Hello,

We are a small firm that builds research robots to order, one laboratory at a time. We need a walking robot with six legs, made of modules, for work on rough ground. The same joints must also chain up into a snake. We expect to sell five robots a year, each a little different.

The snake must go into a 60 mm pipe, so no joint may be thicker than that. As a walker, the robot must set a foot down 270 mm out from the side of its body, step over a 50 mm obstacle and keep 100 mm clear under its belly as it walks. Each joint should swing at least 80° to both sides of straight and turn at 120° a second under walking load.

People work beside it. If someone presses on its back with 50 N, or a foot strikes a stone, the legs should give a little and carry on. Our software needs to know the load on every joint.

One person carries the robot, so keep it under 10 kg. With its legs off, the body must fit a 350 × 210 × 80 mm space in our transport case, cable entry included.

It runs on a tether, 7 mm thick, which brings 48 V and Ethernet. The joints together may draw 520 W. Supply, stop button and walking computer are ours and stay outside; the button cuts the 48 V.

The joints work close to the ground and must keep out dust and splashes. No cable may hang outside the legs, where it would snag. A student must be able to swap a failed joint in the field without tools, and any spare must fit any place.

Please send us your proposal.

Regards

**Design reasoning**

**1. What the legs must carry**

I take 8.7 kg as the design mass, or 85.3 N. The robot walks on alternate tripods. The single middle foot stands 276 mm from the centreline and the other two stand 212 mm out, so the middle foot carries 212 / (212 + 276) = 43%, or 37 N.

- At the ends of a stride that foot is 92 mm outside its lift axis: 37.1 × 0.092 = 3.4 N·m, before the leg's own weight is taken off.
- With 50 N on the back: 135.3 × 0.434 × 0.092 = 5.4 N·m.

Each joint is therefore rated at 2.1 N·m lasting and 7 N·m briefly. Walking with the legs stretched out would need about 34 N × 0.201 m = 6.8 N·m at every step. The feet are drawn in for walking, and the full reach is kept for single steps.

**2. Three joints a leg, all 18 alike**

With two joints a leg, a foot 149 mm from its swing axis would scrub 7.0 mm sideways in moving 45 mm to either side of its place. A third joint removes that.

Three joint sizes would suit the loads better, since the lift works hardest. But that means three sets of gears and spares, and any spare must fit any place. One module, 64 mm long and 51 mm across its collar, does all three jobs. Five robots need 90 a year.

Modules joined directly stand at 90° to each other, as a snake needs. In the leg, a 64 mm spacer turns the knee back parallel to the lift. It also gives the reach: without it an upright shin could stand no more than 248 mm from the body, short of 270. With it the figure is 312 mm. An elbow sets the shin square to the leg, so it hangs down with the knee at mid-travel.

**3. A joint that gives and measures**

A stiff joint with a strain gauge would report load, but a foot striking a stone would hit the gear teeth directly. So a spring sits between the last gear and the shaft.

At 12 N·m/rad, 7 N·m winds it up by 0.58 rad. A steel torsion bar for that, at 500 MPa, would be 4.1 mm thick and about 190 mm long, in a 64 mm module. Natural rubber bonded between two steel faces fits inside the output gear. It is 6 mm thick at its 12.2 mm radius and thins toward the centre, so it shears evenly. One encoder reads the third pinion and one the shaft. Allowing for the 6:1 mesh between them, their difference is the wind-up, and 1° means 0.21 N·m. Lugs stop the wind-up at 35° and carry the joint if a bond fails.

**4. Motor and gears in a 50 mm barrel**

The motor is a bought flat brushless type, 20 mm across, lying parallel to the hinge. Four spur stages give 349.7:1. Torque is 0.038 N·m/A × 0.2 A × 349.7 × 0.78 = 2.1 N·m, at about 160°/s.

Three stages of 7:1 would nearly do, but a 70-tooth last wheel at module 0.5 is 35.6 mm across and the gear room is 32.2 mm wide. The 60-tooth gear is 30.6 mm.

Force on the teeth rises toward the output: 7 N·m / 15 mm = 467 N at the last mesh. So the first wheel is brass, the middle ones are 42CrMo4, and the last pinion and output gear are case-hardened 16MnCr5.

**5. Wires through the hinge**

Loops outside the joints would snag. Ten wires run up a printed duct, enter the hollow output shaft through a side window and leave along its axis. They are gripped at both ends of a 37 mm length, which twists by 90 / 37 = 2.4° per millimetre at full swing. The window opens over 210°, so the wires stand still while the shaft turns round them.

**6. A coupling closed by hand**

A bolted flange would need a tool in the field. Instead, a knurled collar with an M49 × 0.75 thread draws two links together. Two dowels, set 3 mm off centre, let them join one way only. A wire ring holds the collar on its spigot, and eight spring pins carry power and data. O-rings seal both ends of the collar.

**7. The body**

Three ports a side stand 96 mm apart, which leaves 45 mm between collars for a hand. The box is 162 × 270 × 66 mm with its lid. Its side walls are 6 mm thick for the ports' M4 threads; the end walls are 2.5 mm. Inside are a power board, with a fuse for each leg and a brake chopper for energy fed back by the motors, and an Ethernet switch board.

**8. Making five a year**

- Joint shells: 7075, turned and milled, then anodised. Body and passive links: 6061. No metal piece needs a casting or pressing tool.
- Gears: turned and hobbed. Shafts and the hardened gears' running seats are ground.
- Wire guard: PA12, printed, because its duct leans two ways and would be awkward to mill.
- Springs and foot pads: compression moulded, the springs directly between their steel faces.
- Boards: FR4, etched and soldered.
- Bought: motors, bearings, PTFE bushes, dowels, magnets, O-rings, pin blocks, light pipes, screws, gland, cable plugs.

**9. Assembly and service**

1. Mould the rubber between gear and washer, fit the alignment plate and swage it into the gear's lip.
2. Build motor, gears and harness on the chassis; add the gear plate with the spring gear.
3. Lower the housing over this drive, onto its dowels, and fit four screws.
4. Press shaft, bearing and yoke together on the bench. Thread the harness through, slide them in, and lock them with the side arm.
5. Fit boards, seals, collars and retaining rings.
6. Fit ports and boards to the body and close the lid.
7. Build each leg outward from its port, tightening the collars by hand.

In the field a joint comes off by its collars. On the bench, once the interface board is off and unplugged and the wires' grip behind it is out, two screws free the side arm, and the shaft then slides out with the harness still whole.

**10. Check against the brief**

- 60 mm pipe: met, 51 mm at the collar.
- Chaining into a snake: met for the couplings, which join joints directly. For power, missed beyond three joints at full current: a port's 2 A fuse carries 3 × 0.6 A. A longer snake must limit its current. To enter a pipe without the body, it also needs an end piece for the tether, which isn't in the model yet.
- Reach 270 mm: met, 312 mm from the side wall with the shin upright.
- 50 mm obstacle: missed by the walking step as drawn. It lifts the foot 55 mm at its middle, but only about 29 mm when 45 mm short of it over the ground, where the 53 mm wide foot already strikes an obstacle 50 mm wide. The foot must rise fully before it and the body go forward; as each moves 90 mm, that leaves 2 × 90 − 53 = 127 mm for the obstacle's width. A broad one needs a higher single step, for which the joints have the travel.
- 100 mm under the belly: met, 115 mm at the lowest corner with the body leaning 3° and 2°, as long as the control makes up for the springs. Left alone, a middle lift joint would let the body sag by 3.4 / 12 × 92 = 26 mm; the encoder on the shaft lets it correct this.
- Swing of 80° each way: met by each joint on its own, 90°. On the robot, missed by a hip that swings toward the next leg: even swung alike, legs 96 mm apart touch at about 58°. 80° would take 51 / cos 80° = 294 mm between ports, too much for the case; whether less will do is to be asked.
- 120°/s under load: met by calculation, 160°/s at 2.1 N·m. At the 3.4 N·m peak the 53 Ω winding takes 0.33 A, which leaves (48 − 53 × 0.33) / 0.038 / 349.7 = 2.3 rad/s, or about 130°/s. With the winding 40 °C warmer, at 61 Ω, it is just 120°/s. The heat in walking is to be worked out; if it is more, the motor needs a lower resistance.
- 50 N on the back: met for a short push, 5.4 of 7 N·m at the middle of the lid, (37.1 + 50 × 293 / 488) × 0.092 = 6.2 N·m at its side edge and, in an end leg at full stride, (16.2 + 27.6) × 0.145 = 6.4 N·m at its corner; not for a standing load.
- A foot against a stone: the springs give by up to 35°; to be tested.
- Joint load signal: provided at every joint; accuracy to be tested.
- Under 10 kg: met on paper. The pieces may come to 8.7 kg, which is the design mass; the first robot is to be weighed.
- Transport space: met, 306 × 181 × 66 mm with gland and ports. The tether's tail, about 0.7 m up to its in-line plug, stays on and must be laid elsewhere in the case, if you have room there.
- 520 W for the joints: met if the control boards hold each joint to 0.6 A, 18 × 0.6 A × 48 V = 518 W. At 7 N·m and full voltage a motor could take 0.68 A. The switch board's 3.3 V × 1.4 A adds about 5 W.
- 7 mm tether: met, through an M16 gland.
- Dust and splashes at the joints: sealed, to be tested.
- No cables outside the legs: met.
- Swap without tools, any spare in any place: met by the hand-turned collars; that they stay tight in walking is to be tested.
- Five a year: met, with simple tooling such as two rubber moulds, a swaging punch, a fork for pressing the shaft, and a mandrel and sleeve for the collars' rings. Each can differ, as spacers and shins are turned to length.

Weak spots that remain:

- At 7 N·m the rubber shears by 0.583 × 12.2 / 6 = 119%, more than the 100% or so that bonded rubber bears at rest. Only brief peaks may go there.
- The middle lift joints work at an estimated 2.0 N·m RMS in walking at 8.7 kg, against 2.1. With the middle feet 10 mm further out, their lever would be 101 mm instead of 92 and the load about 2.2 N·m, which is too much; the price is a slightly narrower stance. The limit is reached at 8.7 × 2.1 / 2.0 = 9.1 kg. Heating needs a long test; if it fails, the middle feet must be drawn in further.
- There are no brakes, so the body sinks when the stop button cuts the supply, and it could trap a hand under the belly. Each control board therefore shorts its motor's windings whenever the 48 V is gone, through switches that are closed when unpowered, which slows the fall. But 3.4 N·m still turns a joint at 3.4 × 53 / (0.038 × 349.7)² = 1.0 rad/s before gear losses, so the belly is down in little over a second. Brakes, or a stop that keeps a hand's room, must be added. The sinking is then to be tested, and no robot goes out before that. The legs will be stiff to fold by hand.
- Box, spacers and elbows are not sealed. The robot must stay out of rain; if that doesn't suit you, these pieces need gaskets.
- Press fits alone drive the gear wheels. The loosest third wheel should hold about 1.9 N·m against 1.3 needed, to be proved on samples.

design.py (build123d, millimetres) builds the pieces and their assembly, and ends with product, the parts list, where each made piece names the folder of its shop programs. Its other words: bodies: what moves as one, the first standing still; joins: how the copies of a body hold; joints: a tree, each at 0 in the pose drawn; couples: gears, screws, belts and cables; cables: drawn only; order: each copy with the way it comes from, and how far; show: about six seconds of the product at work; carries: the load of its use; yearly: how many are made in a year; spec: the ratings, loads, sizes and flows of such a product; drives: what moves each axis; balances: it walks, flies, swims or balances. Part 1 of 3:

FILE: design.py
"""Snake Monster: a tethered hexapod of 18 series-elastic joint modules."""
import math
from collections import defaultdict

from build123d import *


# ---------------------------------------------------------------- coupling
# Every link ends in the kit's coupling. Its face is z = 0: the threaded nose lies below, the spigot above, and the collar round both.
TUBE_D = 50
COLLAR_D, COLLAR_Z, COLLAR_EDGE = 51, (-3.9, 3.1), 0.4
THREAD_D, THREAD_PITCH = 49, 0.75  # M49 x 0.75: its crests stand 0.84 off the spigot, so the retaining ring goes in between them in full view
NOSE_L, SEAL_GROOVE_D, SEAL_GROOVE_W = 4.1, 47.5, 1.3
SPIGOT_D, SPIGOT_L, SPIGOT_LEAD = 46.5, 3.4, 0.4
RING_WIRE, RING_ARC = 0.7, 355  # round wire, half sunk in the spigot; the harder the collar pulls, the harder its cone shuts the ring
GROOVE_R, GROOVE_DEPTH, GROOVE_Z = 0.5, 0.4, 1.15
GROOVE_AT = (SPIGOT_D / 2 - GROOVE_DEPTH + GROOVE_R, GROOVE_Z)
RING_R, RING_Z = [v - (GROOVE_R - RING_WIRE / 2) / math.sqrt(2) for v in GROOVE_AT]  # drawn against the groove's front flank
RING_CONE = RING_R + RING_Z + RING_WIRE / math.sqrt(2)  # r + z on the cone
# The ring drops in once the collar is 0.08 back. The collar goes 0.3 back, where the gap between groove and cone is 0.9 and the O-ring fills 86% of its room.
RING_ROOM_D, RING_ROOM_TOP = 49.1, 1.2  # also the thread's relief
COLLAR_BORE, COLLAR_LIP_D, COLLAR_THREAD_Z = 49.25, 46.7, (-2.6, -0.1)
SEAL_CORD, SEAL_SQUEEZE, SEAL_CONE, COLLAR_LIP_TOP = 1, 0.12, 25, 1.75  # behind the lip a second cone squeezes the O-ring onto the seam at the spigot's root
RECESS_D, RECESS_DEPTH = 37, 4.6  # room for the boards between two links
DOWEL_D, DOWEL_L, DOWEL_OUT = 2.5, 6, 2.6
PIN_FIT = 0.015  # their seats are reamed so much under
DOWELS = [(20.6, 3), (-20.6, 3)]  # off centre, so that the coupling closes one way only
DOWEL_SLIP_D, DOWEL_HOLE_DEPTH, DOWEL_SEAT_DEPTH = 2.53, 3.2, 4.2
CLOCK_D, CLOCK_L, CLOCK_OUT, CLOCK_SLIP_D = 2, 6, 2, 2.03  # the m6 dowels that clock port, neck, cap and side arm drive into H7 seats
WIRE_AT, WIRE_HOLE_D = (-15.3, 0), 6
GROMMET, GROMMET_OUT = (4, 6.4, 4.5), 1
INTERFACE_SCREWS = [(-11.8, 9.2), (-11.8, -9.2)]
PAD_SCREWS = [(-4, 9), (-4, -9)]
PINS_AT, PIN_PITCH = (-4, 0), 2.54
PINS = [(PINS_AT[0] + i * PIN_PITCH, PINS_AT[1] + j * PIN_PITCH) for j in (-1.5, -0.5, 0.5, 1.5) for i in (-0.5, 0.5)]
BOARD_D, BOARD_T = 36, 1
INTERFACE_T = 0.8  # the interface board lies flat on metal, and is thin so that its sockets clear the next control board's parts
INTERFACE_W, PAD_BOARD_W, SMALL_BOARD_EDGE = 24, 25, 0.5
WIRE_D, BUNDLE_D = 0.55, 2.1  # ten high-flex wires in a wrap of PTFE: two of 0.55 for each pole of the rail, and six of 0.4
WIRE_SOCKET, WIRE_SOCKET_H = (-9.2, 0), 1.8  # on the pad board
TAIL_SOCKETS = [(-9, -3.85), (-10, 3.85)]  # on the interface board: five ways each, whose plugs of 5 x 1.4 pass every wire hole one behind the other
WIRE_NOTCH_X, INTERFACE_NOTCH_W = 12.8, 6  # the wires pass the boards in a notch
EDGE, REAMER_END = 0.3, 0.7  # lead-in chamfer; room under a dowel

# ---------------------------------------------------------------- joint module
# z runs along the module from its input face, y along the joint axis; the motor hump is on +y.
MODULE_L, AXIS_Z, TRAVEL = 64, 36.6, 90
FLAT_X, RIM_Z, RIM_FILLET = 17.5, 6.3, 7
TONGUE_Y, NOSE_FILLET = (-19.8, 9), 3
HUMP_Z, HUMP_R = 26, 9
ARM_RECESS_R = 18
BEVEL = 0.4  # the bright edge where a milled wall cuts through the barrel
CHANNELS, CHANNEL_D, CHANNEL_Z, CHANNEL_SLOT_W = [(14.2, -16), (-14.2, -16)], 4.4, 11, 4
LIGHT_AT, LIGHT_D, LIGHT_END_X = (1, 11), 2, 18
BASE_T, PILOT_PLAY = 4.2, 0.05
PIPE_X, PIPE_FOOT_Z, LAMP_HOLE_D = 15, BASE_T + 0.05, 1.5  # the light pipe's foot covers the hole over its lamp
LAMPS = [(side * PIPE_X, LIGHT_AT[0]) for side in (1, -1)]
# Two dowels locate the housing on the chassis, and two the gear plate. The gear bearing's seat is bored in this set, in line with the main bearing's.
# Put together again it is 0.026 off at most, and the shaft's journal has 0.04 to give.
BASE_DOWELS, BASE_DOWEL_OUT, BASE_PLAY, SET_DOWEL_SLIP_D = [(18.4, -8), (-18.4, -8)], 2.2, 0.1, 2.01
CAVITY_R, CAVITY_CORNER = 16.1, 5
CAVITY_CORNERS = [(CAVITY_R - CAVITY_CORNER, -2.8), (CAVITY_R - CAVITY_CORNER, -8.2), (7, -11.3)]  # centres of the gear room's corners
POCKET_CORNER = 3.2
WALL_POCKET = (CAVITY_R, -8.2, 7.6, 25)  # half width, y from, y to, ceiling
MOTOR_POCKET = (10.4, -2, 21.9, 25)
ENCODER_POCKET = (10.6, -18.3, -8.2, 29.6)
BASE_SCREWS = [(14.2, 13.5), (-14.2, 13.5)]
MAIN_BEARING, MAIN_BEARING_Y, SHAFT_HOLE_D = (10, 19, 5), 2.8, 16.6  # 6800: 560 N of leg and gear at peak torque, against a static rating of 840
PIVOT_BUSH, PIVOT_PLAY = (8, 10, 2.8), 0.04  # greased bronze, 10 MPa in walking and 23 with the lift at its peak torque

ARM_R, ARM_FILLET, ARM_GAP, DISC_Z = 10, 9, 0.4, 55.6
THICK_ARM_Y, SIDE_ARM_Y = TONGUE_Y[1] + ARM_GAP, TONGUE_Y[0] - ARM_GAP
HUB_Y = MAIN_BEARING_Y + MAIN_BEARING[2]
HUB_STEPS = [(12.4, HUB_Y), (17.24, HUB_Y + 0.3), (17.8, TONGUE_Y[1])]  # diameter and y: on the inner ring, under the seal, behind the seal
HUB_SEAL, HUB_SEAL_Y = (17, 1), HUB_Y + 0.6
SQUARE, SQUARE_R, SQUARE_Y = 8, 1.6, 14.4  # pressed; its flats stay in contact under 7 N m either way
HUB_BORE, HUB_BORE_Y = 6.5, 17.5  # a roomy corner for the plugs on their way up the arm
NOTCH_R, NOTCH_PLAY = 2.1, 0.05
ARM_SCREWS, ARM_SCREW_SEAT = [(3.7, 57.5), (-3.7, 57.5)], -22.4
ARM_DOWELS = [(7.5, 57.7), (-7.5, 57.7)]  # they take the pivot's 415 N in shear
PIVOT_D, PIVOT_SUNK = 6, 0.6
PIVOT_FLANGE_D, PRESS = 9.2, 0.03

CONTROL_SCREWS, BOSS_D = [(-5.5, 11.6), (11.8, -10.2)], 5
CONTROL_W, CONTROL_NOTCH_Y, CONTROL_NOTCH_W = 28.8, -2.3, 4  # the flat leads pass the board's two flats, the wires its notch
PARTS_ROOM_D, PARTS_ROOM_DEPTH, PARTS_ROOM_CORNER = 33, 2, 2.1
BLOCK_Y, BLOCK_TOP, BLOCK_R = (-10.8, -4.4), 11.2, 3.5
LEDGE_X, LEDGE_TOP = 4, 13  # the block's raised end, for the spindle's set screw and the wire guard; the key for the motor's screw passes over it
WALL_X, WALL_Y, WALL_TOP = 14, (4.5, 7), 24.6
TROUGH_X, TROUGH_R, TROUGH_Z = (1.2, 13.7), 3.05, 2.8  # the first wheel dips into a blind trough, so the floor keeps the grease from the control board
GUARD_T, GUARD_PLAY, GUARD_Y, GUARD_Z, GUARD_LIP_Z = 0.8, 0.3, -3.6, 29.7, 32  # the wire guard's walls and room; its back, its foot wall and the lip round the shaft
GUARD_HOLE_D, GUARD_RIB = 14.2, 2.2  # the back is ribbed round its hole
DUCT_AT, DUCT_W, DUCT_BACK, DUCT_JOG = (14.6, -2.7), 2.5, 12.6, 23.5
FUNNEL_X, FUNNEL_Z = 11, 26.5  # the duct's back leans in where the wires turn toward the shaft
WIRE_SLOT_X, WIRE_SLOT_W = (12.7, 18.5), 2.8  # passes the small plugs; the duct and the housing's wall then cover it
GUARD_SCREW, GUARD_FOOT_T = (13.2, -7.2), 2
BUNDLE_SOCKET, MOTOR_SOCKET, SENSOR_SOCKET = (8.6, -1.5), (2.5, 11.5), (6, -11.5)  # on the control board's outer face
ENCODER_SOCKET = (SENSOR_SOCKET[0], 13.7)
TAIL_SLOTS, TAIL_SLOT = [(MOTOR_SOCKET[0], 9), (SENSOR_SOCKET[0] - 1, -15)], (9, 3)  # for the motor's and the encoders' flat leads
LEAD_T, LEAD_SLIT_L, LEAD_SEAL_T, LEAD_SEAL_OVER = 0.3, 7, 1.5, 0.4  # a slit plug of silicone shuts each of these slots round its lead
PLATE_Y, PLATE_X, PLATE_R, PLATE_BOSS_D = (-13.8, BLOCK_Y[0]), 11.6, 10, 4
PLATE_SCREWS, PLATE_DOWELS, PLATE_DOWEL_L = [(-5, 7.6), (1.4, 7.6)], [(-9.3, 6.4), (9.3, 6.4)], 6
ENCODER_Y, ENCODER_T, ENCODER_SCREWS = -15.2, 0.8, [(6, 26.5), (-7, 13.2)]
ENCODER_OUTLINE = [(-9.6, 10.4), (9.6, 10.4), (9.6, 28.6), (4.5, 31), (4.5, 42), (-4.5, 42), (-4.5, 29), (-9.6, 24)]
MAGNET_D, MAGNET_T, MAGNET_SEAT = 3, 1.5, (3.1, 0.4)  # a shallow seat, so that the steel takes little of the field
JOURNAL_END, MAGNET_END = PLATE_Y[0] + 0.6, PLATE_Y[0] + 1  # of the second pinion; of the third pinion and the output shaft, which carry the magnets

# Gear train, 349.7:1 in stock modules for the nominal 349:1. Each mesh: module, teeth of the pinion, teeth of the wheel, shift of the pinion (the wheel's is the opposite).
MESHES = [(0.3, 13, 45, 0.3), (0.3, 13, 56, 0.4), (0.4, 11, 43, 0.4), (0.5, 10, 60, 0.4)]
PINION_BACKLASH, WHEEL_BACKLASH = 0.01, 0.04
CENTRES = [m * (z1 + z2) / 2 for m, z1, z2, _ in MESHES]
MOTOR_AT, GEAR1_X, GEAR3_X = (0, 14.6), 7.4, -6.5
GEAR1_AT = (GEAR1_X, MOTOR_AT[1] - math.sqrt(CENTRES[0] ** 2 - GEAR1_X**2))
GEAR3_AT = (GEAR3_X, AXIS_Z - math.sqrt(CENTRES[3] ** 2 - GEAR3_X**2))
SPAN = math.dist(GEAR1_AT, GEAR3_AT)
GEAR2_WAY = math.atan2(GEAR3_AT[1] - GEAR1_AT[1], GEAR3_X - GEAR1_X) - math.acos((CENTRES[1] ** 2 + SPAN**2 - CENTRES[2] ** 2) / (2 * CENTRES[1] * SPAN))
GEAR2_AT = (GEAR1_X + CENTRES[1] * math.cos(GEAR2_WAY), GEAR1_AT[1] + CENTRES[1] * math.sin(GEAR2_WAY))
OUTPUT_AT = (0, AXIS_Z)
GEAR_AXES = [MOTOR_AT, GEAR1_AT, GEAR2_AT, GEAR3_AT, OUTPUT_AT]
# The gears and the shaft are drawn along their own z, which is the module's y.
PINION_Y = [(2.1, 5.3), (-0.4, 2.2), (-3.7, -0.3), (-10.5, -3.5)]
WHEEL_Y = [(2.2, 4.1), (-0.3, 1.8), (-3.5, -0.7), (-10.2, -4.6)]
WHEEL_BORES, SLEEVE_D, PINION2_BODY_D, END_PLAY = [3.175, 3.5, 4], 3.1, 3.4, 0.1  # the first bore is a 1/8 in reamer's
WHEEL_PRESS = [0.03, 0.025, 0.025]  # the seats' oversize, which alone drives the wheels; the first two bores are reamed H7, the third is ground H6
SPINDLE_D, SPINDLE_L, SPINDLE_RUN_D, SPINDLE_SLIP_D = 2, 20, 2.03, 2.02  # the first gear's bronze spindle
SET_SCREW_AT, SET_SCREW_L = (GEAR1_X, -7.4), 3
PINION3_BODY_D = 3.7
# The last two pinions run in steel-backed PTFE bushes, which bear 140 MPa and see 47 at 7 N m
PINION_BUSH, WALL_BUSH, PLATE_BUSH, BUSH_PLAY = (2, 3.5, 3), (3, 4.5, 3), (4, 5.5, 3), 0.03
BUSH_Y = (PINION_Y[3][0] - END_PLAY, WALL_Y[1] - WALL_BUSH[2])  # their ends toward the gears
GEAR_BEARING, GEAR_FLANGE, GEAR_BEARING_Y = (7, 14, 3.5), (16, 1), -10.9  # F687, which lies in the dished back of the output gear
FLANGE_SEAT = (GEAR_FLANGE[0] + 0.2, PLATE_Y[1] - GEAR_BEARING_Y + GEAR_FLANGE[1])  # diameter and depth
BEARING_FIT, SEAT_FIT, SLIP_FIT = 0.01, 0.008, 0.01  # one ring of each bearing is tight (journal m5, seat N7), the other slides (g6, H7)
MOTOR_D, MOTOR_L, MOTOR_FLANGE_T, MOTOR_PILOT_D, MOTOR_SHAFT_D, MOTOR_KNURL_D = 20, 13.5, 3.2, 5, 2, 2.02
MOTOR_SCREW_R = 7.5
MOTOR_SCREWS = [(MOTOR_AT[0] + side * MOTOR_SCREW_R, MOTOR_AT[1]) for side in (1, -1)]

# Series spring of 12 N m/rad, in natural rubber of 70 Shore A (shear modulus 1.6 MPa). It thickens in step with the radius, so that it is sheared evenly.
SPRING_R, SPRING_RIM, SPRING_LAND_R, SPRING_SHORE = 12.2, 6, 4, 70
SPRING_LAND_Y, SPRING_FLOOR_Y, SPRING_FLAT_W = -9.2, -11.1, 2.5  # its face on the gear falls from a land at the bore to a flat, one cutter wide, along the cup's wall
CUP_WALL, DISH_Y, DISH_R, DISH_SLOPE = 0.8, GEAR_BEARING_Y + 0.2, FLANGE_SEAT[0] / 2, 30  # the cup's floor is dished over the bearing's flange
CUP_BACK, CUP_PLAY = SPRING_FLOOR_Y - CUP_WALL, 0.3  # round the flange it runs in a relief of the gear plate
DISH_W = (DISH_Y - CUP_BACK) / math.tan(math.radians(DISH_SLOPE))
# The output gear turns on the shaft in two bushes, one on each side of its teeth: a PTFE bush in its stub and the bronze alignment plate.
JOURNAL_D, JOURNAL_PLAY, JOURNAL_BUSH_Y = PLATE_BUSH[0], 0.05, -12.6
WASHER_BORE, WASHER_PLAY, WASHER_SEAT_Y = 6, 0.03, -7.2  # the washer sits on the shaft and turns with it
CUP_R, LIP_R, LIP_TOP = 12.8, 14.1, -3.9
RELIEF_D, RELIEF_DEPTH = 2 * (CUP_R + CUP_WALL + CUP_PLAY), PLATE_Y[1] - CUP_BACK + CUP_PLAY  # in the gear plate
ALIGN_Y, ALIGN_T, ALIGN_SKIRT_R = (-5.2, LIP_TOP), 0.8, 12.35  # the plate's skirt reaches past the washer's rim and centres it in the cup
WASHER_TOP, WASHER_HUB_Y = ALIGN_Y[1] - ALIGN_T - END_PLAY, -3.2
# The hardened gear is not deformed: the soft plate is swaged at its three spokes into a groove in the lip, and fills only part of it.
SWAGE_GROOVE, SWAGE_R, SWAGE_W, SWAGE_T, SWAGE_MARK = (13.05, 0.5), 13, 2.4, 0.35, (12.4, 0.5, 0.35)  # groove radius and width; the lug; the punch's mark: radius, width, depth
SWAGE_TOP = -4.2  # of groove and lug
# Wind-up stop, which also carries the joint if a bond fails: lugs on the washer end in the plate's slots, and dogs key the plate to the gear.
WIND_UP, STOP_R, STOP_D, STOP_PLAY = 35, 10.5, 2.4, 0.2
SPOKES, DOG_TURN, DOG_W, DOG_CORNER = [0, 120, 240], 16, 3, 0.8
DOGS = [spoke + side * DOG_TURN for spoke in SPOKES for side in (1, -1)]
STOPS = [spoke + 60 for spoke in SPOKES]
STUB_SHOULDER_D, STUB_PLAY, SHAFT_END, SHAFT_CORNER = 8.4, 0.025, SQUARE_Y - 0.2, SQUARE_R + 0.2  # the bush swells the stub by half of its play
STUB_RELIEF = (0.05, 0.2)  # inside the dish the stub is relieved, where the grinding wheel runs out: depth and ramp
FLANGE_D, SHOULDER_D, SHAFT_BORE, SHAFT_BORE_Y = 13.2, 12, 6, 1.8
FLANGE_END = MAIN_BEARING_Y - 0.2  # the flange runs on past the window, and slopes from here to the bearing's shoulder
# The wires stand still in the shaft's window, which is open over more than half a turn; behind it a bridge carries the torque.
WINDOW_Y, WINDOW_FLOOR, WINDOW_FILLET, WINDOW_TURN = (-1.3, 2.3), -1.7, 1, 18  # it is turned by three teeth of the output gear, toward the duct
WIRE_NOTCH_W, WIRE_NOTCH_FLOOR = 3, 3.6  # in the flange: the wires lie in it while the shaft goes in
WIRE_BEND, WIRE_SLOPE, WIRE_ASIDE, WIRE_ARC_Y = 6.4, 9, 0.35, 6.5  # their bend out of the bore: radius, the slope at which it ends, its offset from the axis, where it starts
GUARD_GRIP, GUARD_GRIP_R, ARM_GRIP, GRIP_SQUEEZE = (2, 4, 3), 8, (2, 6.4, 5), 0.3  # slit silicone tubes that hold the wires at both ends of their twist
TORQUE_PIN_D, TORQUE_PIN_SLIP_D, TORQUE_PIN_L, TORQUE_PIN_OUT, TORQUE_PIN_R = 2, 2.02, 4, 1.8, 4.8
TORQUE_PINS = [(TORQUE_PIN_R * math.cos(math.radians(a)), TORQUE_PIN_R * math.sin(math.radians(a))) for a in STOPS]

# ---------------------------------------------------------------- passive links
SPACER_L, SPACER_BORE, SPACER_FLOOR_Z, CAP_T = 64, 45, 54.5, 6
LAND_BORE, LAND_Z, TIE_SEAT = 34, 13, 2.7  # the cap is screwed to a land in the tube's mouth
CAP_WINDOW, CAP_WINDOW_X, CAP_WINDOW_R = (20, 13), -8.6, 3.2  # for the pad board's socket and tracks
NECK_L, CORNER_Z, SHIN_END = 14, 46, 141
ELBOW_ARM = CORNER_Z - NECK_L
ELBOW_BORE, NECK_BORE, NECK_PILOT_L, NECK_SEAT = 34, 31, 2.5, 7
NECK_WEB_Z = (1.2, 2.7)  # covers the knee's live pins
NECK_SCREWS = [(19.7 * math.cos(a), 19.7 * math.sin(a)) for a in (math.radians(90 + 120 * k) for k in range(3))]  # the spacer's cap has them too
NECK_DOWEL = (0, -21)  # likewise
ELBOW_FACE, COVER_T, COVER_SEAT, COVER_EDGE = 2, 2.5, 1, 1.5  # the slanted face lies ELBOW_FACE outside the corner
COVER_SCREWS = [(0, 22.2), (0, -22.2), *[(i * 22.5, j * 14.4) for i in (1, -1) for j in (1, -1)]]
SHIN_L, SHIN_BORE, SHIN_LAP, GLUE_GAP, SHIN_END_L = SHIN_END - ELBOW_ARM, 47, 10, 0.1, 7
LAP_BORE, LAP_BORE_DEPTH = 42, 20  # lightens the elbow's spigot
FOOT_R, FOOT_CENTRE, FOOT_BASE_L, FOOT_FLANGE_T = 26.5, 14, 10, 2
FOOT_BORE, CORE_R, CORE_BORE, CORE_BORE_Z, CORE_PILOT_L = 36, 20.5, 31, 24, 2
PAD_Z, FOOT_SCREW_R, SLIT_W = FOOT_BASE_L + FOOT_FLANGE_T, 23.6, 4.6
FOOT_SCREWS = [(i * FOOT_SCREW_R / math.sqrt(2), j * FOOT_SCREW_R / math.sqrt(2)) for i in (1, -1) for j in (1, -1)]

# ---------------------------------------------------------------- body
# The box is drawn about the middle of its ports; the tether leaves at +y.
BODY_W, BODY_L, BOX_H, BODY_R, LID_T, LID_EDGE = 162, 270, 63.5, 5, 2.5, 0.8
SIDE_WALL, END_WALL, FLOOR_T, BOX_CORNER = 6, 2.5, 2, 11
PORT_PITCH, PORT_FLANGE_T, PORT_SCREW_PITCH, LOBE_R, PORT_R, LOBE_BLEND = 96, 5.5, 46, 6, 27, 14
PORT_L, PORT_EDGE = PORT_FLANGE_T + NOSE_L, 1
PORT_SCREWS = [(i * PORT_SCREW_PITCH / 2, j * PORT_SCREW_PITCH / 2) for i in (1, -1) for j in (1, -1)]
PORT_PILOT_D, PORT_PILOT_BORE, PORT_PILOT_L, PORT_SEAT, PORT_DOWEL = 44, 40, 2.5, 1.5, (0, -24.5)
LID_SCREWS = [(i * (BODY_W / 2 - 4.5), j * (BODY_L / 2 - 4.5)) for i in (1, -1) for j in (1, -1)] + [(i * (BODY_W / 2 - 3.8), 0) for i in (1, -1)]
GLAND_D, GLAND_PITCH, GLAND_PAD = 16, 1.5, (30, 7)  # M16 x 1.5
HUB_BOARD, HUB_BOARD_T, POST_D, POST_H = (90, 80), 1.6, 8, 7
POWER_BOARD_Y, SWITCH_BOARD_Y = 50, -50
HUB_SCREWS = [(i * (HUB_BOARD[0] / 2 - 5), j * (HUB_BOARD[1] / 2 - 5)) for i in (1, -1) for j in (1, -1)]
POSTS = [(x, y + at) for at in (POWER_BOARD_Y, SWITCH_BOARD_Y) for x, y in HUB_SCREWS]
POST_TOP = -BOX_H / 2 + FLOOR_T + POST_H
LEG_SOCKETS = [(side * 36, y) for side in (1, -1) for y in (-20, 0, 20)]  # on both boards
INLET_SOCKET, LINK_SOCKET = (0, 31), (0, -32)  # the switch board has them the other way round
LINK_OUTLET = (22, -11.3)  # on the power board, well away from its brake resistors
GLAND_L, GLAND_THREAD = 36, 8
TETHER_D, INLINE_D, INLINE_L = 7, 15, 185
TETHER_WAY = [(-67, 352, 90), (-160, 457, 50), (-269, 479, 25), (-389, 429, 8)]  # from the gland down to the floor
INLINE_AT, INLINE_TURN = (-456, 322), 261  # where the in-line coupling lies, and its heading
SUPPLY_WAY = [(-525, 42), (-592, -55), (-707, -120), (-825, -135)]  # on to the supply

# ---------------------------------------------------------------- stance
BODY_Z, BODY_PITCH, BODY_ROLL = 157, -3, -2
STANCE = {  # swing and knee; the lift follows from the foot standing on the floor
    "right front": (-62, 34), "right middle": (-5, 28), "right rear": (56, 54),
    "left front": (58, 37), "left middle": (14, -7), "left rear": (-53, 49),
}
# It walks with its feet drawn in, alike on both sides: that keeps the middle lifts, which carry most, at 2.0 N m RMS and 3 at most.
WALK = {"front": (-60, 105), "middle": (0, 85), "rear": (60, 105)}  # swing of the right leg, and how far the foot stands outside the lift axis
STRIDE, STEP_HEIGHT = 45, 55  # a foot goes STRIDE to either side of its place

# Screw sizes: pitch, clearance hole, counterbore.
SCREWS = {1.6: (0.35, 1.8, 3.3), 2: (0.4, 2.2, 4.1), 2.5: (0.45, 2.7, 4.8), 3: (0.5, 3.4, 6), 4: (0.7, 4.5, 7.5)}
UP = (Align.CENTER, Align.CENTER, Align.MIN)


# ================================================================ sketches and features
def half_section(points):
    """The half section (r, z) of a turned piece."""
    with BuildSketch(Plane.XZ) as section:
        with BuildLine():
            Polyline(*points, close=True)
        make_face()
    return section.sketch


def across(y):
    """A sketch plane at y with the module's x and z; it faces -y."""
    return Plane.XZ.offset(-y)


def bores(face, points, d, depth, start=0):
    """Round holes that go into a face, from start to depth."""
    with Locations(face.offset(-depth)):
        with Locations(*points):
            Cylinder(d / 2, depth - start, align=UP, mode=Mode.SUBTRACT)


def lead_in(face, points, d):
    """The chamfer at the mouth of bores that take a bearing, pin or pilot."""
    with Locations(face.offset(-2 * EDGE)):
        with Locations(*points):
            Cone(d / 2 - EDGE, d / 2 + EDGE, 2 * EDGE, align=UP, mode=Mode.SUBTRACT)


def drilled_depth(size, depth):
    return round(depth + 1.5 * SCREWS[size][0] + 0.1, 2)


def tapped(face, points, size, depth):
    """Blind tapped holes, drilled on past the thread."""
    bores(face, points, size, depth)
    bores(face, points, size - SCREWS[size][0], drilled_depth(size, depth))


def counterbored(face, points, size, seat, depth):
    bores(face, points, SCREWS[size][1], depth)
    bores(face, points, SCREWS[size][2], seat)


def countersunk(face, points, size, depth):
    """For ISO 10642 heads."""
    with Locations(face):
        with Locations(*points):
            CounterSinkHole(SCREWS[size][1] / 2, 1.12 * size, depth, counter_sink_angle=90)


def underside(z):
    """The face at z that looks down. Its points are given by flipped()."""
    return Plane((0, 0, z), (1, 0, 0), (0, 0, -1))


def flipped(points):
    return [(x, -y) for x, y in points]


def quarter_turn(points):
    """Points of a coupling that is turned -90 degrees about z."""
    return [(y, -x) for x, y in points]


def spigot_outline():
    """The collar's seat, from the coupling face up."""
    return [(SPIGOT_D / 2 - SPIGOT_LEAD, 0), (SPIGOT_D / 2, SPIGOT_LEAD)]


def ring_groove():
    with Locations((0, 0, GROOVE_Z)):
        Torus(GROOVE_AT[0], GROOVE_R, mode=Mode.SUBTRACT)


def nose_outline(z):
    """Seal groove, thread and end face of a nose that ends at z, up to the mouth of its recess."""
    seal, r = z - NOSE_L + SEAL_GROOVE_W, THREAD_D / 2
    return [(SEAL_GROOVE_D / 2, z - NOSE_L), (SEAL_GROOVE_D / 2, seal), (r, seal), (r, z - 0.5), (r - 0.5, z), (RECESS_D / 2 + EDGE, z), (RECESS_D / 2, z - EDGE)]


def dowel_holes(face, points, d, depth):
    bores(face, points, d, depth)
    lead_in(face, points, d)


def clock_seats(face, points):
    """Where clocking dowels are pressed in."""
    dowel_holes(face, points, CLOCK_D, CLOCK_L - CLOCK_OUT + REAMER_END)


def clock_holes(face, points):
    """Where they enter."""
    dowel_holes(face, points, CLOCK_SLIP_D, CLOCK_OUT + REAMER_END)


def nose_holes(z, thread, wire_depth, turn=list):
    """Dowel holes, wire hole and the interface board's threads in a nose that ends at z."""
    floor = Plane.XY.offset(z - RECESS_DEPTH)
    dowel_holes(Plane.XY.offset(z), turn(DOWELS), DOWEL_SLIP_D, DOWEL_HOLE_DEPTH)
    bores(floor, turn([WIRE_AT]), WIRE_HOLE_D, wire_depth)
    tapped(floor, turn(INTERFACE_SCREWS), 2, thread)


def tip_radius(stage, wheel):
    m, z1, z2, shift = MESHES[stage]
    return m * (z2 / 2 + 1 - shift if wheel else z1 / 2 + 1 + shift)


def teeth(stage, wheel, at):
    """The outline of a 20 degree involute gear at height at, with a tooth on +x."""
    m, z1, z2, shift = MESHES[stage]
    count, shift, backlash = (z2, -shift, WHEEL_BACKLASH) if wheel else (z1, shift, PINION_BACKLASH)
    pressure, pitch, tip = math.radians(20), m * count / 2, tip_radius(stage, wheel)
    base, root = pitch * math.cos(pressure), tip - 2.25 * m
    involute = lambda a: math.tan(a) - a
    half = lambda r: (m * (math.pi / 2 + 2 * shift * math.tan(pressure)) - backlash) / (2 * pitch) + involute(pressure) - involute(math.acos(min(base / r, 1)))
    start = base if base > root + 0.05 else root
    flank = [start, (start + tip) / 2, tip]
    point = lambda k, r, side: (r * math.cos(a := 2 * math.pi * k / count + side * half(r)), r * math.sin(a))
    edges = []
    for k in range(count):
        for side in (-1, 1):
            edges.append(Edge.make_three_point_arc(*[point(k, r, side) for r in flank]))
            if start > root:
                edges.append(Edge.make_line(point(k, root, side), point(k, start, side)))
        edges += [Edge.make_line(point(k, tip, -1), point(k, tip, 1)), Edge.make_line(point(k, root, 1), point(k + 1, root, -1))]
    return Pos(0, 0, at) * Face(Wire(edges))


def toothed(stage, wheel):
    y0, y1 = (WHEEL_Y if wheel else PINION_Y)[stage]
    extrude(teeth(stage, wheel, y0), y1 - y0, dir=(0, 0, 1))


def round_step(d, z0, z1, mode=Mode.ADD):
    with Locations((0, 0, z0)):
        Cylinder(d / 2, z1 - z0, align=UP, mode=mode)


def barrel_edges(part):
    """The edges of a piece's barrel that its milled walls leave."""
    barrel = [f for f in part.faces().filter_by(GeomType.CYLINDER) if abs((f.radius or 0) - TUBE_D / 2) < 1e-6]
    edges = [e for f in barrel for e in f.edges() if not e.is_closed]
    return ShapeList(e for e in edges if sum(e in f.edges() for f in part.faces() if f not in barrel))


def housing_profile(y, top, corner):
    """The housing seen along its joint axis: a rim that blends into two flats, rounded over at top."""
    out = TUBE_D / 2 + 1
    with BuildSketch(across(y)) as profile:
        Polygon((-out, 0), (out, 0), (out, RIM_Z), (FLAT_X, RIM_Z), (FLAT_X, top - corner), (-FLAT_X, top - corner), (-FLAT_X, RIM_Z), (-out, RIM_Z), align=None)
        fillet([v for v in profile.vertices() if abs(v.Y - RIM_Z) < 1e-6 and abs(v.X) < out], RIM_FILLET)
        with Locations((0, top - corner)):
            SlotOverall(2 * FLAT_X, 2 * corner) if corner < FLAT_X else Circle(corner)
    return profile.sketch


def gear_room(z, play=0):
    """The section of the gear room, on +x of the module's middle."""
    (x0, y0), (x1, y1), (x2, y2) = CAVITY_CORNERS
    with BuildSketch(Plane.XY.offset(z)) as room:
        Polygon((-x0, y0), (-x1, y1), (-x2, y2), (x2, y2), (x1, y1), (x0, y0), align=None)
        offset(amount=CAVITY_CORNER - play)
        split(bisect_by=Plane.YZ)
    return room.sketch


def cover_outline(z):
    """Where the elbow's two barrels meet its slanted face."""
    with BuildSketch(Plane.XY.offset(z)) as outline:
        with Locations((ELBOW_FACE, 0)):
            Ellipse(TUBE_D / math.sqrt(2), TUBE_D / 2)
        with Locations((-ELBOW_FACE, 0)):
            Ellipse(TUBE_D / math.sqrt(2), TUBE_D / 2, mode=Mode.INTERSECT)
    return outline.sketch


def port_outline(z):
    with BuildSketch(Plane.XY.offset(z)) as outline:
        Circle(PORT_R)
        with Locations(*PORT_SCREWS):
            Circle(LOBE_R)
        offset(amount=LOBE_BLEND)
        offset(amount=-LOBE_BLEND)
    return outline.sketch


def box_room(z):
    with BuildSketch(Plane.XY.offset(z)) as room:
        RectangleRounded(BODY_W - 2 * SIDE_WALL, BODY_L - 2 * END_WALL, BOX_CORNER)
        with Locations((0, BODY_L / 2 - GLAND_PAD[1])):
            Rectangle(GLAND_PAD[0], GLAND_PAD[1], align=(Align.CENTER, Align.MIN), mode=Mode.SUBTRACT)
        offset(amount=-BOX_CORNER + 0.5)
        offset(amount=BOX_CORNER - 0.5)
    return room.sketch


# ================================================================ joint module
def make_housing():
    """Red shell of the module: gear room in the tongue, motor in the hump."""
    with BuildPart() as part:
        extrude(housing_profile(TONGUE_Y[1], AXIS_Z + FLAT_X, FLAT_X), TUBE_D)
        extrude(housing_profile(TONGUE_Y[1], HUMP_Z, HUMP_R), -TUBE_D / 2)
        round_step(TUBE_D, SPIGOT_L, MODULE_L, Mode.INTERSECT)
        chamfer(barrel_edges(part).filter_by_position(Axis.Z, RIM_Z - BEVEL, MODULE_L), BEVEL)
        # flat for the side arm, and the rounded edge of the nose
        with BuildSketch(across(TONGUE_Y[0])):
            with Locations((0, AXIS_Z + ARM_RECESS_R)):
                SlotCenterToCenter(2 * ARM_RECESS_R, 2 * ARM_RECESS_R, rotation=90)
        extrude(amount=TUBE_D / 2, mode=Mode.SUBTRACT)
        with BuildSketch(Plane.XY.offset(AXIS_Z)):
            with Locations((FLAT_X, TONGUE_Y[0])):
                Rectangle(2 * NOSE_FILLET, 2 * NOSE_FILLET)
            with Locations((FLAT_X - NOSE_FILLET, TONGUE_Y[0] + NOSE_FILLET)):
                Circle(NOSE_FILLET, mode=Mode.SUBTRACT)
        revolve(axis=Axis((0, 0, AXIS_Z), (0, -1, 0)), revolution_arc=180, mode=Mode.SUBTRACT)
        # screw channels, open toward the flats
        counterbored(Plane.XY.offset(MODULE_L), CHANNELS, 2, MODULE_L - CHANNEL_Z, MODULE_L)
        bores(Plane.XY.offset(MODULE_L), CHANNELS, CHANNEL_D, MODULE_L - CHANNEL_Z)
        for x, y in CHANNELS:
            with BuildSketch(Plane.YZ.offset(x)):
                with Locations((y, CHANNEL_Z + MODULE_L / 2)):
                    SlotOverall(MODULE_L, CHANNEL_SLOT_W, rotation=90)
            extrude(amount=math.copysign(FLAT_X, x), mode=Mode.SUBTRACT)
        # seat of the chassis, gear room and pockets
        round_step(SPIGOT_D + BASE_PLAY, SPIGOT_L, BASE_T, Mode.SUBTRACT)
        room = gear_room(AXIS_Z)
        extrude(room + mirror(room, Plane.YZ, mode=Mode.PRIVATE), AXIS_Z, dir=(0, 0, -1), mode=Mode.SUBTRACT)
        revolve(room, Axis((0, 0, AXIS_Z), (0, -1, 0)), 180, mode=Mode.SUBTRACT)
        for half, y0, y1, ceiling in (WALL_POCKET, MOTOR_POCKET, ENCODER_POCKET):
            with BuildSketch():
                with Locations((0, (y0 + y1) / 2)):
                    RectangleRounded(2 * half, y1 - y0, POCKET_CORNER)
            extrude(amount=ceiling, mode=Mode.SUBTRACT)
        tapped(underside(BASE_T), flipped(BASE_SCREWS), 2, 4.6)
        dowel_holes(underside(BASE_T), flipped(BASE_DOWELS), SET_DOWEL_SLIP_D, BASE_DOWEL_OUT + REAMER_END)
        # bearing seats
        drive_side = Plane((0, TONGUE_Y[1], AXIS_Z), z_dir=(0, 1, 0))
        bores(drive_side, [(0, 0)], MAIN_BEARING[1] + SLIP_FIT, TONGUE_Y[1] - MAIN_BEARING_Y)
        bores(drive_side, [(0, 0)], SHAFT_HOLE_D, TONGUE_Y[1])
        bores(across(TONGUE_Y[0]), [OUTPUT_AT], PIVOT_BUSH[1], PIVOT_BUSH[2])
        lead_in(drive_side, [(0, 0)], MAIN_BEARING[1])
        lead_in(drive_side.offset(MAIN_BEARING_Y - TONGUE_Y[1]), [(0, 0)], SHAFT_HOLE_D)
        lead_in(across(TONGUE_Y[0]), [OUTPUT_AT], PIVOT_BUSH[1])
        # status lights
        with Locations((0, *LIGHT_AT)):
            Cylinder(LIGHT_D / 2, TUBE_D, rotation=(0, 90, 0), mode=Mode.SUBTRACT)
    return part.part


def make_chassis():
    """Closes the housing, carries the collar, the motor and the gears."""
    with BuildPart() as part:
        revolve(half_section([(0, 0), *spigot_outline(), (SPIGOT_D / 2, BASE_T - EDGE), (SPIGOT_D / 2 - EDGE, BASE_T), (0, BASE_T)]), Axis.Z)
        ring_groove()
        # the block keys into the gear room and takes the gear plate
        extrude(block_outline(), LEDGE_TOP - BASE_T)
        with Locations((LEDGE_X, 0, BLOCK_TOP)):
            Box(TUBE_D, TUBE_D, LEDGE_TOP, align=(Align.MAX, Align.CENTER, Align.MIN), mode=Mode.SUBTRACT)
        with Locations((0, sum(WALL_Y) / 2, BASE_T)):
            Box(2 * WALL_X, WALL_Y[1] - WALL_Y[0], WALL_TOP - BASE_T, align=UP)
        # room for the control board's parts, and the ways through
        extrude(parts_room(), PARTS_ROOM_DEPTH, mode=Mode.SUBTRACT)
        with BuildSketch():
            with Locations(*TAIL_SLOTS):
                SlotOverall(*TAIL_SLOT)
            with Locations((sum(WIRE_SLOT_X) / 2, DUCT_AT[1])):
                SlotOverall(WIRE_SLOT_X[1] - WIRE_SLOT_X[0], WIRE_SLOT_W)
            with Locations(*LAMPS):
                Circle(LAMP_HOLE_D / 2)
        extrude(amount=BASE_T, mode=Mode.SUBTRACT)
        with BuildSketch(Plane.XY.offset(TROUGH_Z)):
            with Locations((sum(TROUGH_X) / 2, WALL_Y[0] - TROUGH_R)):
                SlotOverall(TROUGH_X[1] - TROUGH_X[0], 2 * TROUGH_R)
        extrude(amount=BASE_T - TROUGH_Z, mode=Mode.SUBTRACT)
        dowel_holes(Plane.XY.offset(BASE_T), BASE_DOWELS, SPINDLE_D - PIN_FIT, BASE_T)
        bottom = underside(0)
        dowel_holes(bottom, flipped(DOWELS), DOWEL_D - PIN_FIT, BASE_T)
        bores(bottom, flipped(CHANNELS + CONTROL_SCREWS[:1]), 2, BASE_T)
        tapped(bottom, flipped(CONTROL_SCREWS[1:]), 2, BASE_T)
        counterbored(bottom, flipped(BASE_SCREWS), 2, 2.1, BASE_T)
        # gear centres
        wall, seat, ledge = across(WALL_Y[0]), across(BLOCK_Y[0]), Plane.XY.offset(LEDGE_TOP)
        bores(seat, [GEAR1_AT], SPINDLE_SLIP_D, WALL_Y[1] - BLOCK_Y[0])
        bores(wall, [MOTOR_AT], MOTOR_PILOT_D + 0.02, WALL_Y[1] - WALL_Y[0])
        for at, bush in ((GEAR2_AT, PINION_BUSH), (GEAR3_AT, WALL_BUSH)):
            dowel_holes(wall, [at], bush[1], WALL_Y[1] - WALL_Y[0])
        countersunk(wall, MOTOR_SCREWS, 2, WALL_Y[1] - WALL_Y[0])
        dowel_holes(seat, PLATE_DOWELS, SPINDLE_D - PIN_FIT, BLOCK_Y[1] - BLOCK_Y[0])
        tapped(seat, PLATE_SCREWS, 2, 3.8)
        tapped(ledge, [GUARD_SCREW], 2, 4.8)
        tapped(ledge, [SET_SCREW_AT], 2, LEDGE_TOP - GEAR1_AT[1])
    return part.part


def block_outline():
    with BuildSketch(Plane.XY.offset(BASE_T)) as block:
        with Locations((0, sum(BLOCK_Y) / 2)):
            Rectangle(2 * (CAVITY_R - BASE_PLAY), BLOCK_Y[1] - BLOCK_Y[0])
        fillet(block.vertices().group_by(Axis.Y)[0], BLOCK_R)
    return block.sketch


def parts_room():
    with BuildSketch() as room:
        Circle(PARTS_ROOM_D / 2)
        with Locations(*CONTROL_SCREWS):
            Circle(BOSS_D / 2, mode=Mode.SUBTRACT)
        offset(amount=-PARTS_ROOM_CORNER)
        offset(amount=PARTS_ROOM_CORNER)
    return room.sketch


def plate_outline():
    with BuildSketch() as outline:
        Polygon((-PLATE_X, BASE_T), (PLATE_X, BASE_T), (PLATE_X, AXIS_Z - PLATE_R), (PLATE_R, AXIS_Z), (-PLATE_R, AXIS_Z), (-PLATE_X, AXIS_Z - PLATE_R), align=None)
        with Locations(OUTPUT_AT):
            Circle(PLATE_R)
    return outline.sketch


def make_gear_plate():
    """Drawn lying flat: x and y are the module's x and z, the gears are below."""
    thick, high = PLATE_Y[1] - PLATE_Y[0], PLATE_Y[1] - ENCODER_Y
    with BuildPart() as part:
        extrude(plate_outline(), thick)
        with Locations(*ENCODER_SCREWS):
            Cylinder(PLATE_BOSS_D / 2, high, align=UP)
        top = Plane.XY.offset(high)
        bores(underside(0), flipped([OUTPUT_AT]), *FLANGE_SEAT)
        with BuildSketch():
            with Locations(OUTPUT_AT):
                Circle(RELIEF_D / 2)
                Circle(FLANGE_SEAT[0] / 2, mode=Mode.SUBTRACT)
        extrude(amount=RELIEF_DEPTH, mode=Mode.SUBTRACT)
        dowel_holes(underside(FLANGE_SEAT[1]), flipped([OUTPUT_AT]), GEAR_BEARING[1] - SEAT_FIT, thick)
        for points, d in (([GEAR3_AT], PLATE_BUSH[1]), ([GEAR2_AT], PINION_BUSH[1]), (PLATE_DOWELS, SET_DOWEL_SLIP_D)):
            dowel_holes(underside(0), flipped(points), d, thick)
        bores(top, [*PLATE_SCREWS, GEAR1_AT], SCREWS[2][1], high)
        bores(top, ENCODER_SCREWS, 1.6, high)
    return part.part


def make_lead_seal():
    """Slid sideways over a flat lead and pushed into its slot in the chassis, which squeezes the slit shut."""
    with BuildPart() as part:
        with BuildSketch():
            SlotOverall(*[size + LEAD_SEAL_OVER for size in TAIL_SLOT])
            with Locations((-LEAD_SLIT_L / 2, 0)):
                Rectangle(TAIL_SLOT[0], LEAD_T, align=(Align.MIN, Align.CENTER), mode=Mode.SUBTRACT)
        extrude(amount=LEAD_SEAL_T)
    return part.part


def wire_line(r):
    """Where the wires run straight out of the shaft's window, at r from its axis: z points along them, and x toward the open side of the guard."""
    slope = math.radians(WIRE_SLOPE)
    start = WIRE_BEND * (1 - math.sin(slope)) - WIRE_ASIDE
    y = WIRE_ARC_Y - WIRE_BEND * math.cos(slope) - (r - start) * math.tan(slope)
    return Pos(0, 0, AXIS_Z) * Rot(0, WINDOW_TURN, 0) * Pos(r, y, 0) * Rot(0, 0, -WIRE_SLOPE) * Location(Plane.YZ)


def duct(wall):
    """The duct with its walls, or its room: above the second wheel it leans toward the tray and toward the shaft."""
    low, high, half, top = DUCT_AT[1], GUARD_Y + GUARD_T + DUCT_W / 2, DUCT_W / 2 + wall, GUARD_Z + GUARD_T
    middle, back = [(low, BASE_T + END_PLAY), (low, DUCT_JOG), (high, GUARD_Z), (high, top)], GUARD_T - wall
    with BuildPart(mode=Mode.PRIVATE) as solid:
        with BuildSketch(Plane.YZ):
            Polygon(*[(y + half, z) for y, z in middle], *[(y - half, z) for y, z in middle[::-1]], align=None)
        extrude(amount=FLAT_X)
        with BuildSketch(Plane.XZ):
            Polygon((FLAT_X, 0), (FLAT_X, top), (FUNNEL_X + back, top), (DUCT_BACK + back, FUNNEL_Z), (DUCT_BACK + back, 0), align=None)
        extrude(amount=FLAT_X, both=True, mode=Mode.INTERSECT)
    return solid.part

def make_wire_guard():
    """A duct up the gear room's wall, a saddle that grips the wires in front of the shaft's window, and a tray in which their tail waits while the housing goes on."""
    hole, wide, seat, long = GUARD_HOLE_D / 2, 2 * CAVITY_R, GUARD_GRIP[1] - GRIP_SQUEEZE, GUARD_GRIP[2]
    standing_on = (Align.CENTER, Align.MIN)
    with BuildPart() as part:
        with BuildSketch(across(GUARD_Y)):
            with Locations((0, GUARD_Z)):
                Rectangle(wide, wide, align=standing_on)
            with Locations(OUTPUT_AT):
                Circle(hole + GUARD_T + 0.1)
                Circle(hole, mode=Mode.SUBTRACT)
        extrude(amount=-2 * CAVITY_CORNER)
        with BuildSketch(across(GUARD_Y + GUARD_T)):
            with Locations((0, GUARD_Z + GUARD_T)):
                Rectangle(wide, wide, align=standing_on)
            with Locations(OUTPUT_AT):
                Circle(hole + GUARD_T + 0.1, mode=Mode.SUBTRACT)
            with Locations((0, GUARD_LIP_Z)):
                Rectangle(wide, wide, align=standing_on)
        extrude(amount=-2 * CAVITY_CORNER, mode=Mode.SUBTRACT)
        with BuildSketch(across(GUARD_Y)):
            with Locations(OUTPUT_AT):
                Circle(hole + GUARD_T + 0.4)
        extrude(amount=-GUARD_RIB)
        add(duct(GUARD_T))
        # the foot lies on the ledge, and the block is the duct's wall below it
        with Locations((*GUARD_SCREW, LEDGE_TOP)):
            Box(2 * (CAVITY_R - GUARD_SCREW[0]), 2 * (DUCT_AT[1] - DUCT_W / 2 - GUARD_T / 2 - GUARD_SCREW[1]), GUARD_FOOT_T, align=UP)
        with Locations((0, DUCT_AT[1] - DUCT_W / 2, 0)):
            Box(2 * wide, wide, LEDGE_TOP, align=(Align.CENTER, Align.MAX, Align.MIN), mode=Mode.SUBTRACT)
        bores(Plane.XY.offset(LEDGE_TOP + GUARD_FOOT_T), [GUARD_SCREW], SCREWS[2][1] + 0.2, GUARD_FOOT_T)
        add(duct(0), mode=Mode.SUBTRACT)
        # the saddle: the grip snaps in between two cheeks, and the housing's wall shuts it in
        with Locations(Pos(0, GUARD_Y, AXIS_Z) * Rot(0, WINDOW_TURN, 0) * Pos(GUARD_GRIP_R + long / 2, 0, 0)):
            Box(long + 2 * GUARD_T + 0.4, 2 * CAVITY_CORNER, seat + 2 * GUARD_T + 0.4, align=(Align.CENTER, Align.MIN, Align.CENTER))
        with Locations(wire_line(GUARD_GRIP_R)):
            Cylinder(seat / 2, long, align=UP, mode=Mode.SUBTRACT)
            Box(seat, seat - 2 * GRIP_SQUEEZE, long, align=(Align.MIN, Align.CENTER, Align.MIN), mode=Mode.SUBTRACT)
        with BuildSketch(Plane(wire_line(hole - 1))):
            with Locations((CAVITY_CORNER / 2, 0)):
                SlotCenterToCenter(CAVITY_CORNER, DUCT_W)
        extrude(amount=long + 4, mode=Mode.SUBTRACT)
        bores(across(GUARD_Y), [OUTPUT_AT], 2 * hole, 2 * CAVITY_CORNER)
        # the light pipes pass it as the housing goes on
        bores(Plane.XY.offset(MODULE_L), LAMPS, LIGHT_D + GUARD_PLAY, MODULE_L)
        room = gear_room(AXIS_Z, GUARD_PLAY)
        with BuildPart(mode=Mode.INTERSECT):
            extrude(room + mirror(room, Plane.YZ, mode=Mode.PRIVATE), AXIS_Z, dir=(0, 0, -1))
            revolve(room, Axis((0, 0, AXIS_Z), (0, -1, 0)), 180)
    return part.part


def arm_profile(y):
    """The thick arm seen along the joint axis, blending into the yoke's disc."""
    out = TUBE_D / 2 + 1
    with BuildSketch(across(y)) as profile:
        Polygon((-ARM_R, AXIS_Z), (ARM_R, AXIS_Z), (ARM_R, DISC_Z), (out, DISC_Z), (out, DISC_Z + 1), (-out, DISC_Z + 1), (-out, DISC_Z), (-ARM_R, DISC_Z), align=None)
        fillet([v for v in profile.vertices() if abs(v.Y - DISC_Z) < 1e-6 and abs(v.X) < out], ARM_FILLET)
        with Locations(OUTPUT_AT):
            Circle(ARM_R)
    return profile.sketch


def make_yoke():
    """The swinging half: a disc with the next coupling's nose, and the driven arm."""
    shoulder, floor = MODULE_L - NOSE_L, MODULE_L - RECESS_DEPTH
    with BuildPart() as part:
        extrude(arm_profile(THICK_ARM_Y), -TUBE_D / 2)
        round_step(TUBE_D, 0, MODULE_L, Mode.INTERSECT)
        revolve(half_section([(0, DISC_Z), (TUBE_D / 2, DISC_Z), (TUBE_D / 2, shoulder), *nose_outline(MODULE_L), (RECESS_D / 2, floor), (0, floor)]), Axis.Z)
        chamfer(barrel_edges(part).filter_by_position(Axis.Z, 0, DISC_Z + BEVEL), BEVEL)
        # hub with the drive square and the wire way
        for d, y in HUB_STEPS:
            with BuildSketch(across(y)):
                with Locations(OUTPUT_AT):
                    Circle(d / 2)
            extrude(amount=y - THICK_ARM_Y)
        with BuildSketch(across(HUB_Y)):
            with Locations(OUTPUT_AT):
                RectangleRounded(SQUARE, SQUARE, SQUARE_R)
        extrude(amount=HUB_Y - SQUARE_Y, mode=Mode.SUBTRACT)
        chamfer(part.faces().filter_by(Plane.XZ).filter_by_position(Axis.Y, HUB_Y - 0.01, HUB_Y + 0.01)[0].inner_wires()[0].edges(), EDGE)
        bores(across(HUB_Y), [OUTPUT_AT], HUB_BORE, HUB_BORE_Y - HUB_Y)
        nose_holes(MODULE_L, 3.8, floor - AXIS_Z + 2, quarter_turn)
        # notch for the side arm
        with BuildSketch(across(SIDE_ARM_Y)):
            with Locations((0, shoulder + NOTCH_PLAY)):
                RectangleRounded(2 * ARM_R + NOTCH_PLAY, ARM_R, NOTCH_R, align=(Align.CENTER, Align.MAX))
        extrude(amount=ARM_R, mode=Mode.SUBTRACT)
        tapped(across(SIDE_ARM_Y), ARM_SCREWS, 2, 4.5)
        clock_seats(across(SIDE_ARM_Y), ARM_DOWELS)
    return part.part


def side_arm_outline():
    with BuildSketch() as outline:
        Rectangle(2 * ARM_R, MODULE_L - NOSE_L - AXIS_Z, align=(Align.CENTER, Align.MIN))
        fillet(outline.vertices().group_by(Axis.Y)[-1], NOTCH_R)
        Circle(ARM_R)
    return outline.sketch


def make_side_arm():
    """Drawn lying on its inner face, about the pivot; its back is part of the module's barrel."""
    thick = TUBE_D / 2 + SIDE_ARM_Y
    with BuildPart() as part:
        extrude(side_arm_outline(), thick)
        with Locations((0, 0, SIDE_ARM_Y)):
            Cylinder(TUBE_D / 2, 2 * MODULE_L, rotation=(90, 0, 0), mode=Mode.INTERSECT)
        chamfer(barrel_edges(part), BEVEL)
        top = Plane.XY.offset(thick)
        dowel_holes(underside(0), [(0, 0)], PIVOT_D, thick)
        clock_holes(underside(0), [(x, AXIS_Z - z) for x, z in ARM_DOWELS])
        counterbored(top, [(x, z - AXIS_Z) for x, z in ARM_SCREWS], 2, TUBE_D / 2 + ARM_SCREW_SEAT, thick)
    return part.part


def pivot_pin_outline():
    """z = 0 is the side arm's inner face."""
    seat, run, top = (PIVOT_D + PRESS) / 2, (PIVOT_BUSH[0] - PIVOT_PLAY) / 2, TUBE_D / 2 + SIDE_ARM_Y - PIVOT_SUNK
    end, thrust = -ARM_GAP - PIVOT_BUSH[2] + 0.2, END_PLAY - ARM_GAP
    return [(run - EDGE, end), (run, end + EDGE), (run, thrust), (PIVOT_FLANGE_D / 2, thrust), (PIVOT_FLANGE_D / 2, 0), (seat, 0), (seat, top - 0.2), (seat - 0.2, top)]


def make_pivot_pin():
    outline = pivot_pin_outline()
    with BuildPart() as part:
        revolve(half_section([(0, outline[0][1]), *outline, (0, outline[-1][1])]), Axis.Z)
    return part.part


def bush_outline():
    """The outside, from the end that goes in first."""
    r = (PIVOT_BUSH[1] + PRESS) / 2
    return [(r - EDGE, PIVOT_BUSH[2]), (r, PIVOT_BUSH[2] - EDGE), (r, 0)]


def make_pivot_bush():
    """Carries the side arm's pin."""
    with BuildPart() as part:
        revolve(half_section([(PIVOT_BUSH[0] / 2, PIVOT_BUSH[2]), *bush_outline(), (PIVOT_BUSH[0] / 2, 0)]), Axis.Z)
    return part.part


def make_gear_spindle():
    """The first pinion runs on it in grease; a set screw holds it, so that it comes out by hand."""
    with BuildPart() as part:
        Cylinder(SPINDLE_D / 2, SPINDLE_L, align=UP)
        chamfer(part.edges().group_by(Axis.Z)[-1], EDGE)
    return part.part


def make_motor_pinion():
    with BuildPart() as part:
        toothed(0, False)
        round_step(MOTOR_SHAFT_D, *PINION_Y[0], Mode.SUBTRACT)
    return part.part


def seat_outline(stage, end):
    """The press seat of a pinion's wheel, with its lead-in."""
    r, (y0, y1) = (WHEEL_BORES[stage] + WHEEL_PRESS[stage]) / 2, WHEEL_Y[stage]
    return [(r, y0), (r, y1 - 0.1), (end / 2, y1 + 0.1)]


def pinion_shank(stage):
    """What is turned on the pinion of a compound gear, from -y to +y, without its teeth."""
    if stage == 1:
        return [(SLEEVE_D / 2, BLOCK_Y[1] + END_PLAY), (SLEEVE_D / 2, WHEEL_Y[0][0]), *seat_outline(0, SLEEVE_D), (SLEEVE_D / 2, WALL_Y[0] - END_PLAY)]
    bushes, body = ((PINION_BUSH, PINION_BUSH), PINION2_BODY_D) if stage == 2 else ((PLATE_BUSH, WALL_BUSH), PINION3_BODY_D)
    (low, high), (back, front), end = [(bush[0] - BUSH_PLAY) / 2 for bush in bushes], (BUSH_Y[0] + END_PLAY, BUSH_Y[1] - END_PLAY), WALL_Y[1] - 2 * END_PLAY
    lead, tip = (0.2, JOURNAL_END) if stage == 2 else (0.1, MAGNET_END)
    return [(low - lead, tip), (low, tip + lead), (low, back), (body / 2, back), (body / 2, WHEEL_Y[stage - 1][0]), *seat_outline(stage - 1, body),
            (body / 2, front), (high, front), (high, end - 0.2), (high - 0.2, end)]


def pinion(stage):
    """The pinion of a compound gear. The first keeps the bar's 30 HRC; the second is hardened and the third case-hardened."""
    shank = pinion_shank(stage)
    y0, y1 = shank[0][1], shank[-1][1]
    with BuildPart() as part:
        revolve(half_section([(0, y0), *shank, (0, y1)]), Axis.Z)
        toothed(stage, False)
        if stage == 1:
            round_step(SPINDLE_RUN_D, y0, y1, Mode.SUBTRACT)
        if stage == 3:
            round_step(MAGNET_SEAT[0], y0, y0 + MAGNET_SEAT[1], Mode.SUBTRACT)
    return part.part


def wheel(stage):
    """The wheel of a compound gear. The first is brass, and its flanks see 260 MPa at rated torque and 470 at 7 N m. The second is quenched and tempered bar of 30 HRC:
    550 at rated torque, 630 in a step and 1000 at 7 N m, against 770 lasting and 1230 static (ISO 6336-5, MQ). The third is hardened, and sees 1630 at 7 N m."""
    with BuildPart() as part:
        toothed(stage, True)
        round_step(WHEEL_BORES[stage], *WHEEL_Y[stage], Mode.SUBTRACT)
    return part.part


def make_first_pinion():
    return pinion(1)


def make_second_pinion():
    return pinion(2)


def make_third_pinion():
    return pinion(3)


def make_first_wheel():
    return wheel(0)


def make_second_wheel():
    return wheel(1)


def make_third_wheel():
    return wheel(2)


def spring_face(side):
    """A bonded face of the rubber, from the bore outward: -1 on the gear, 1 on the washer."""
    foot = (CUP_R - SPRING_FLAT_W, SPRING_FLOOR_Y)
    land, knee, rim = (SPRING_LAND_R, SPRING_LAND_Y), (foot[0] - DISH_W, DISH_Y + CUP_WALL), (SPRING_R, SPRING_FLOOR_Y)
    face = [land, knee, foot, rim] if side < 0 else [(r, y + SPRING_RIM * r / SPRING_R) for r, y in (land, knee, rim)]
    return [(WASHER_BORE / 2, face[0][1]), *face]


def dog_outline(z, play=0):
    """The alignment plate's rim with its dogs, or their seat in the gear's lip."""
    rim = CUP_R - PILOT_PLAY / 2 + play
    with BuildSketch(Plane.XY.offset(z)) as outline:
        Circle(rim)
        with Locations(*[Rot(0, 0, turn) * Pos(LIP_R, 0) for turn in DOGS]):
            Rectangle(4, DOG_W + 2 * play)
        fillet([v for v in outline.vertices() if math.hypot(v.X, v.Y) < LIP_R], DOG_CORNER - play)
    return outline.sketch
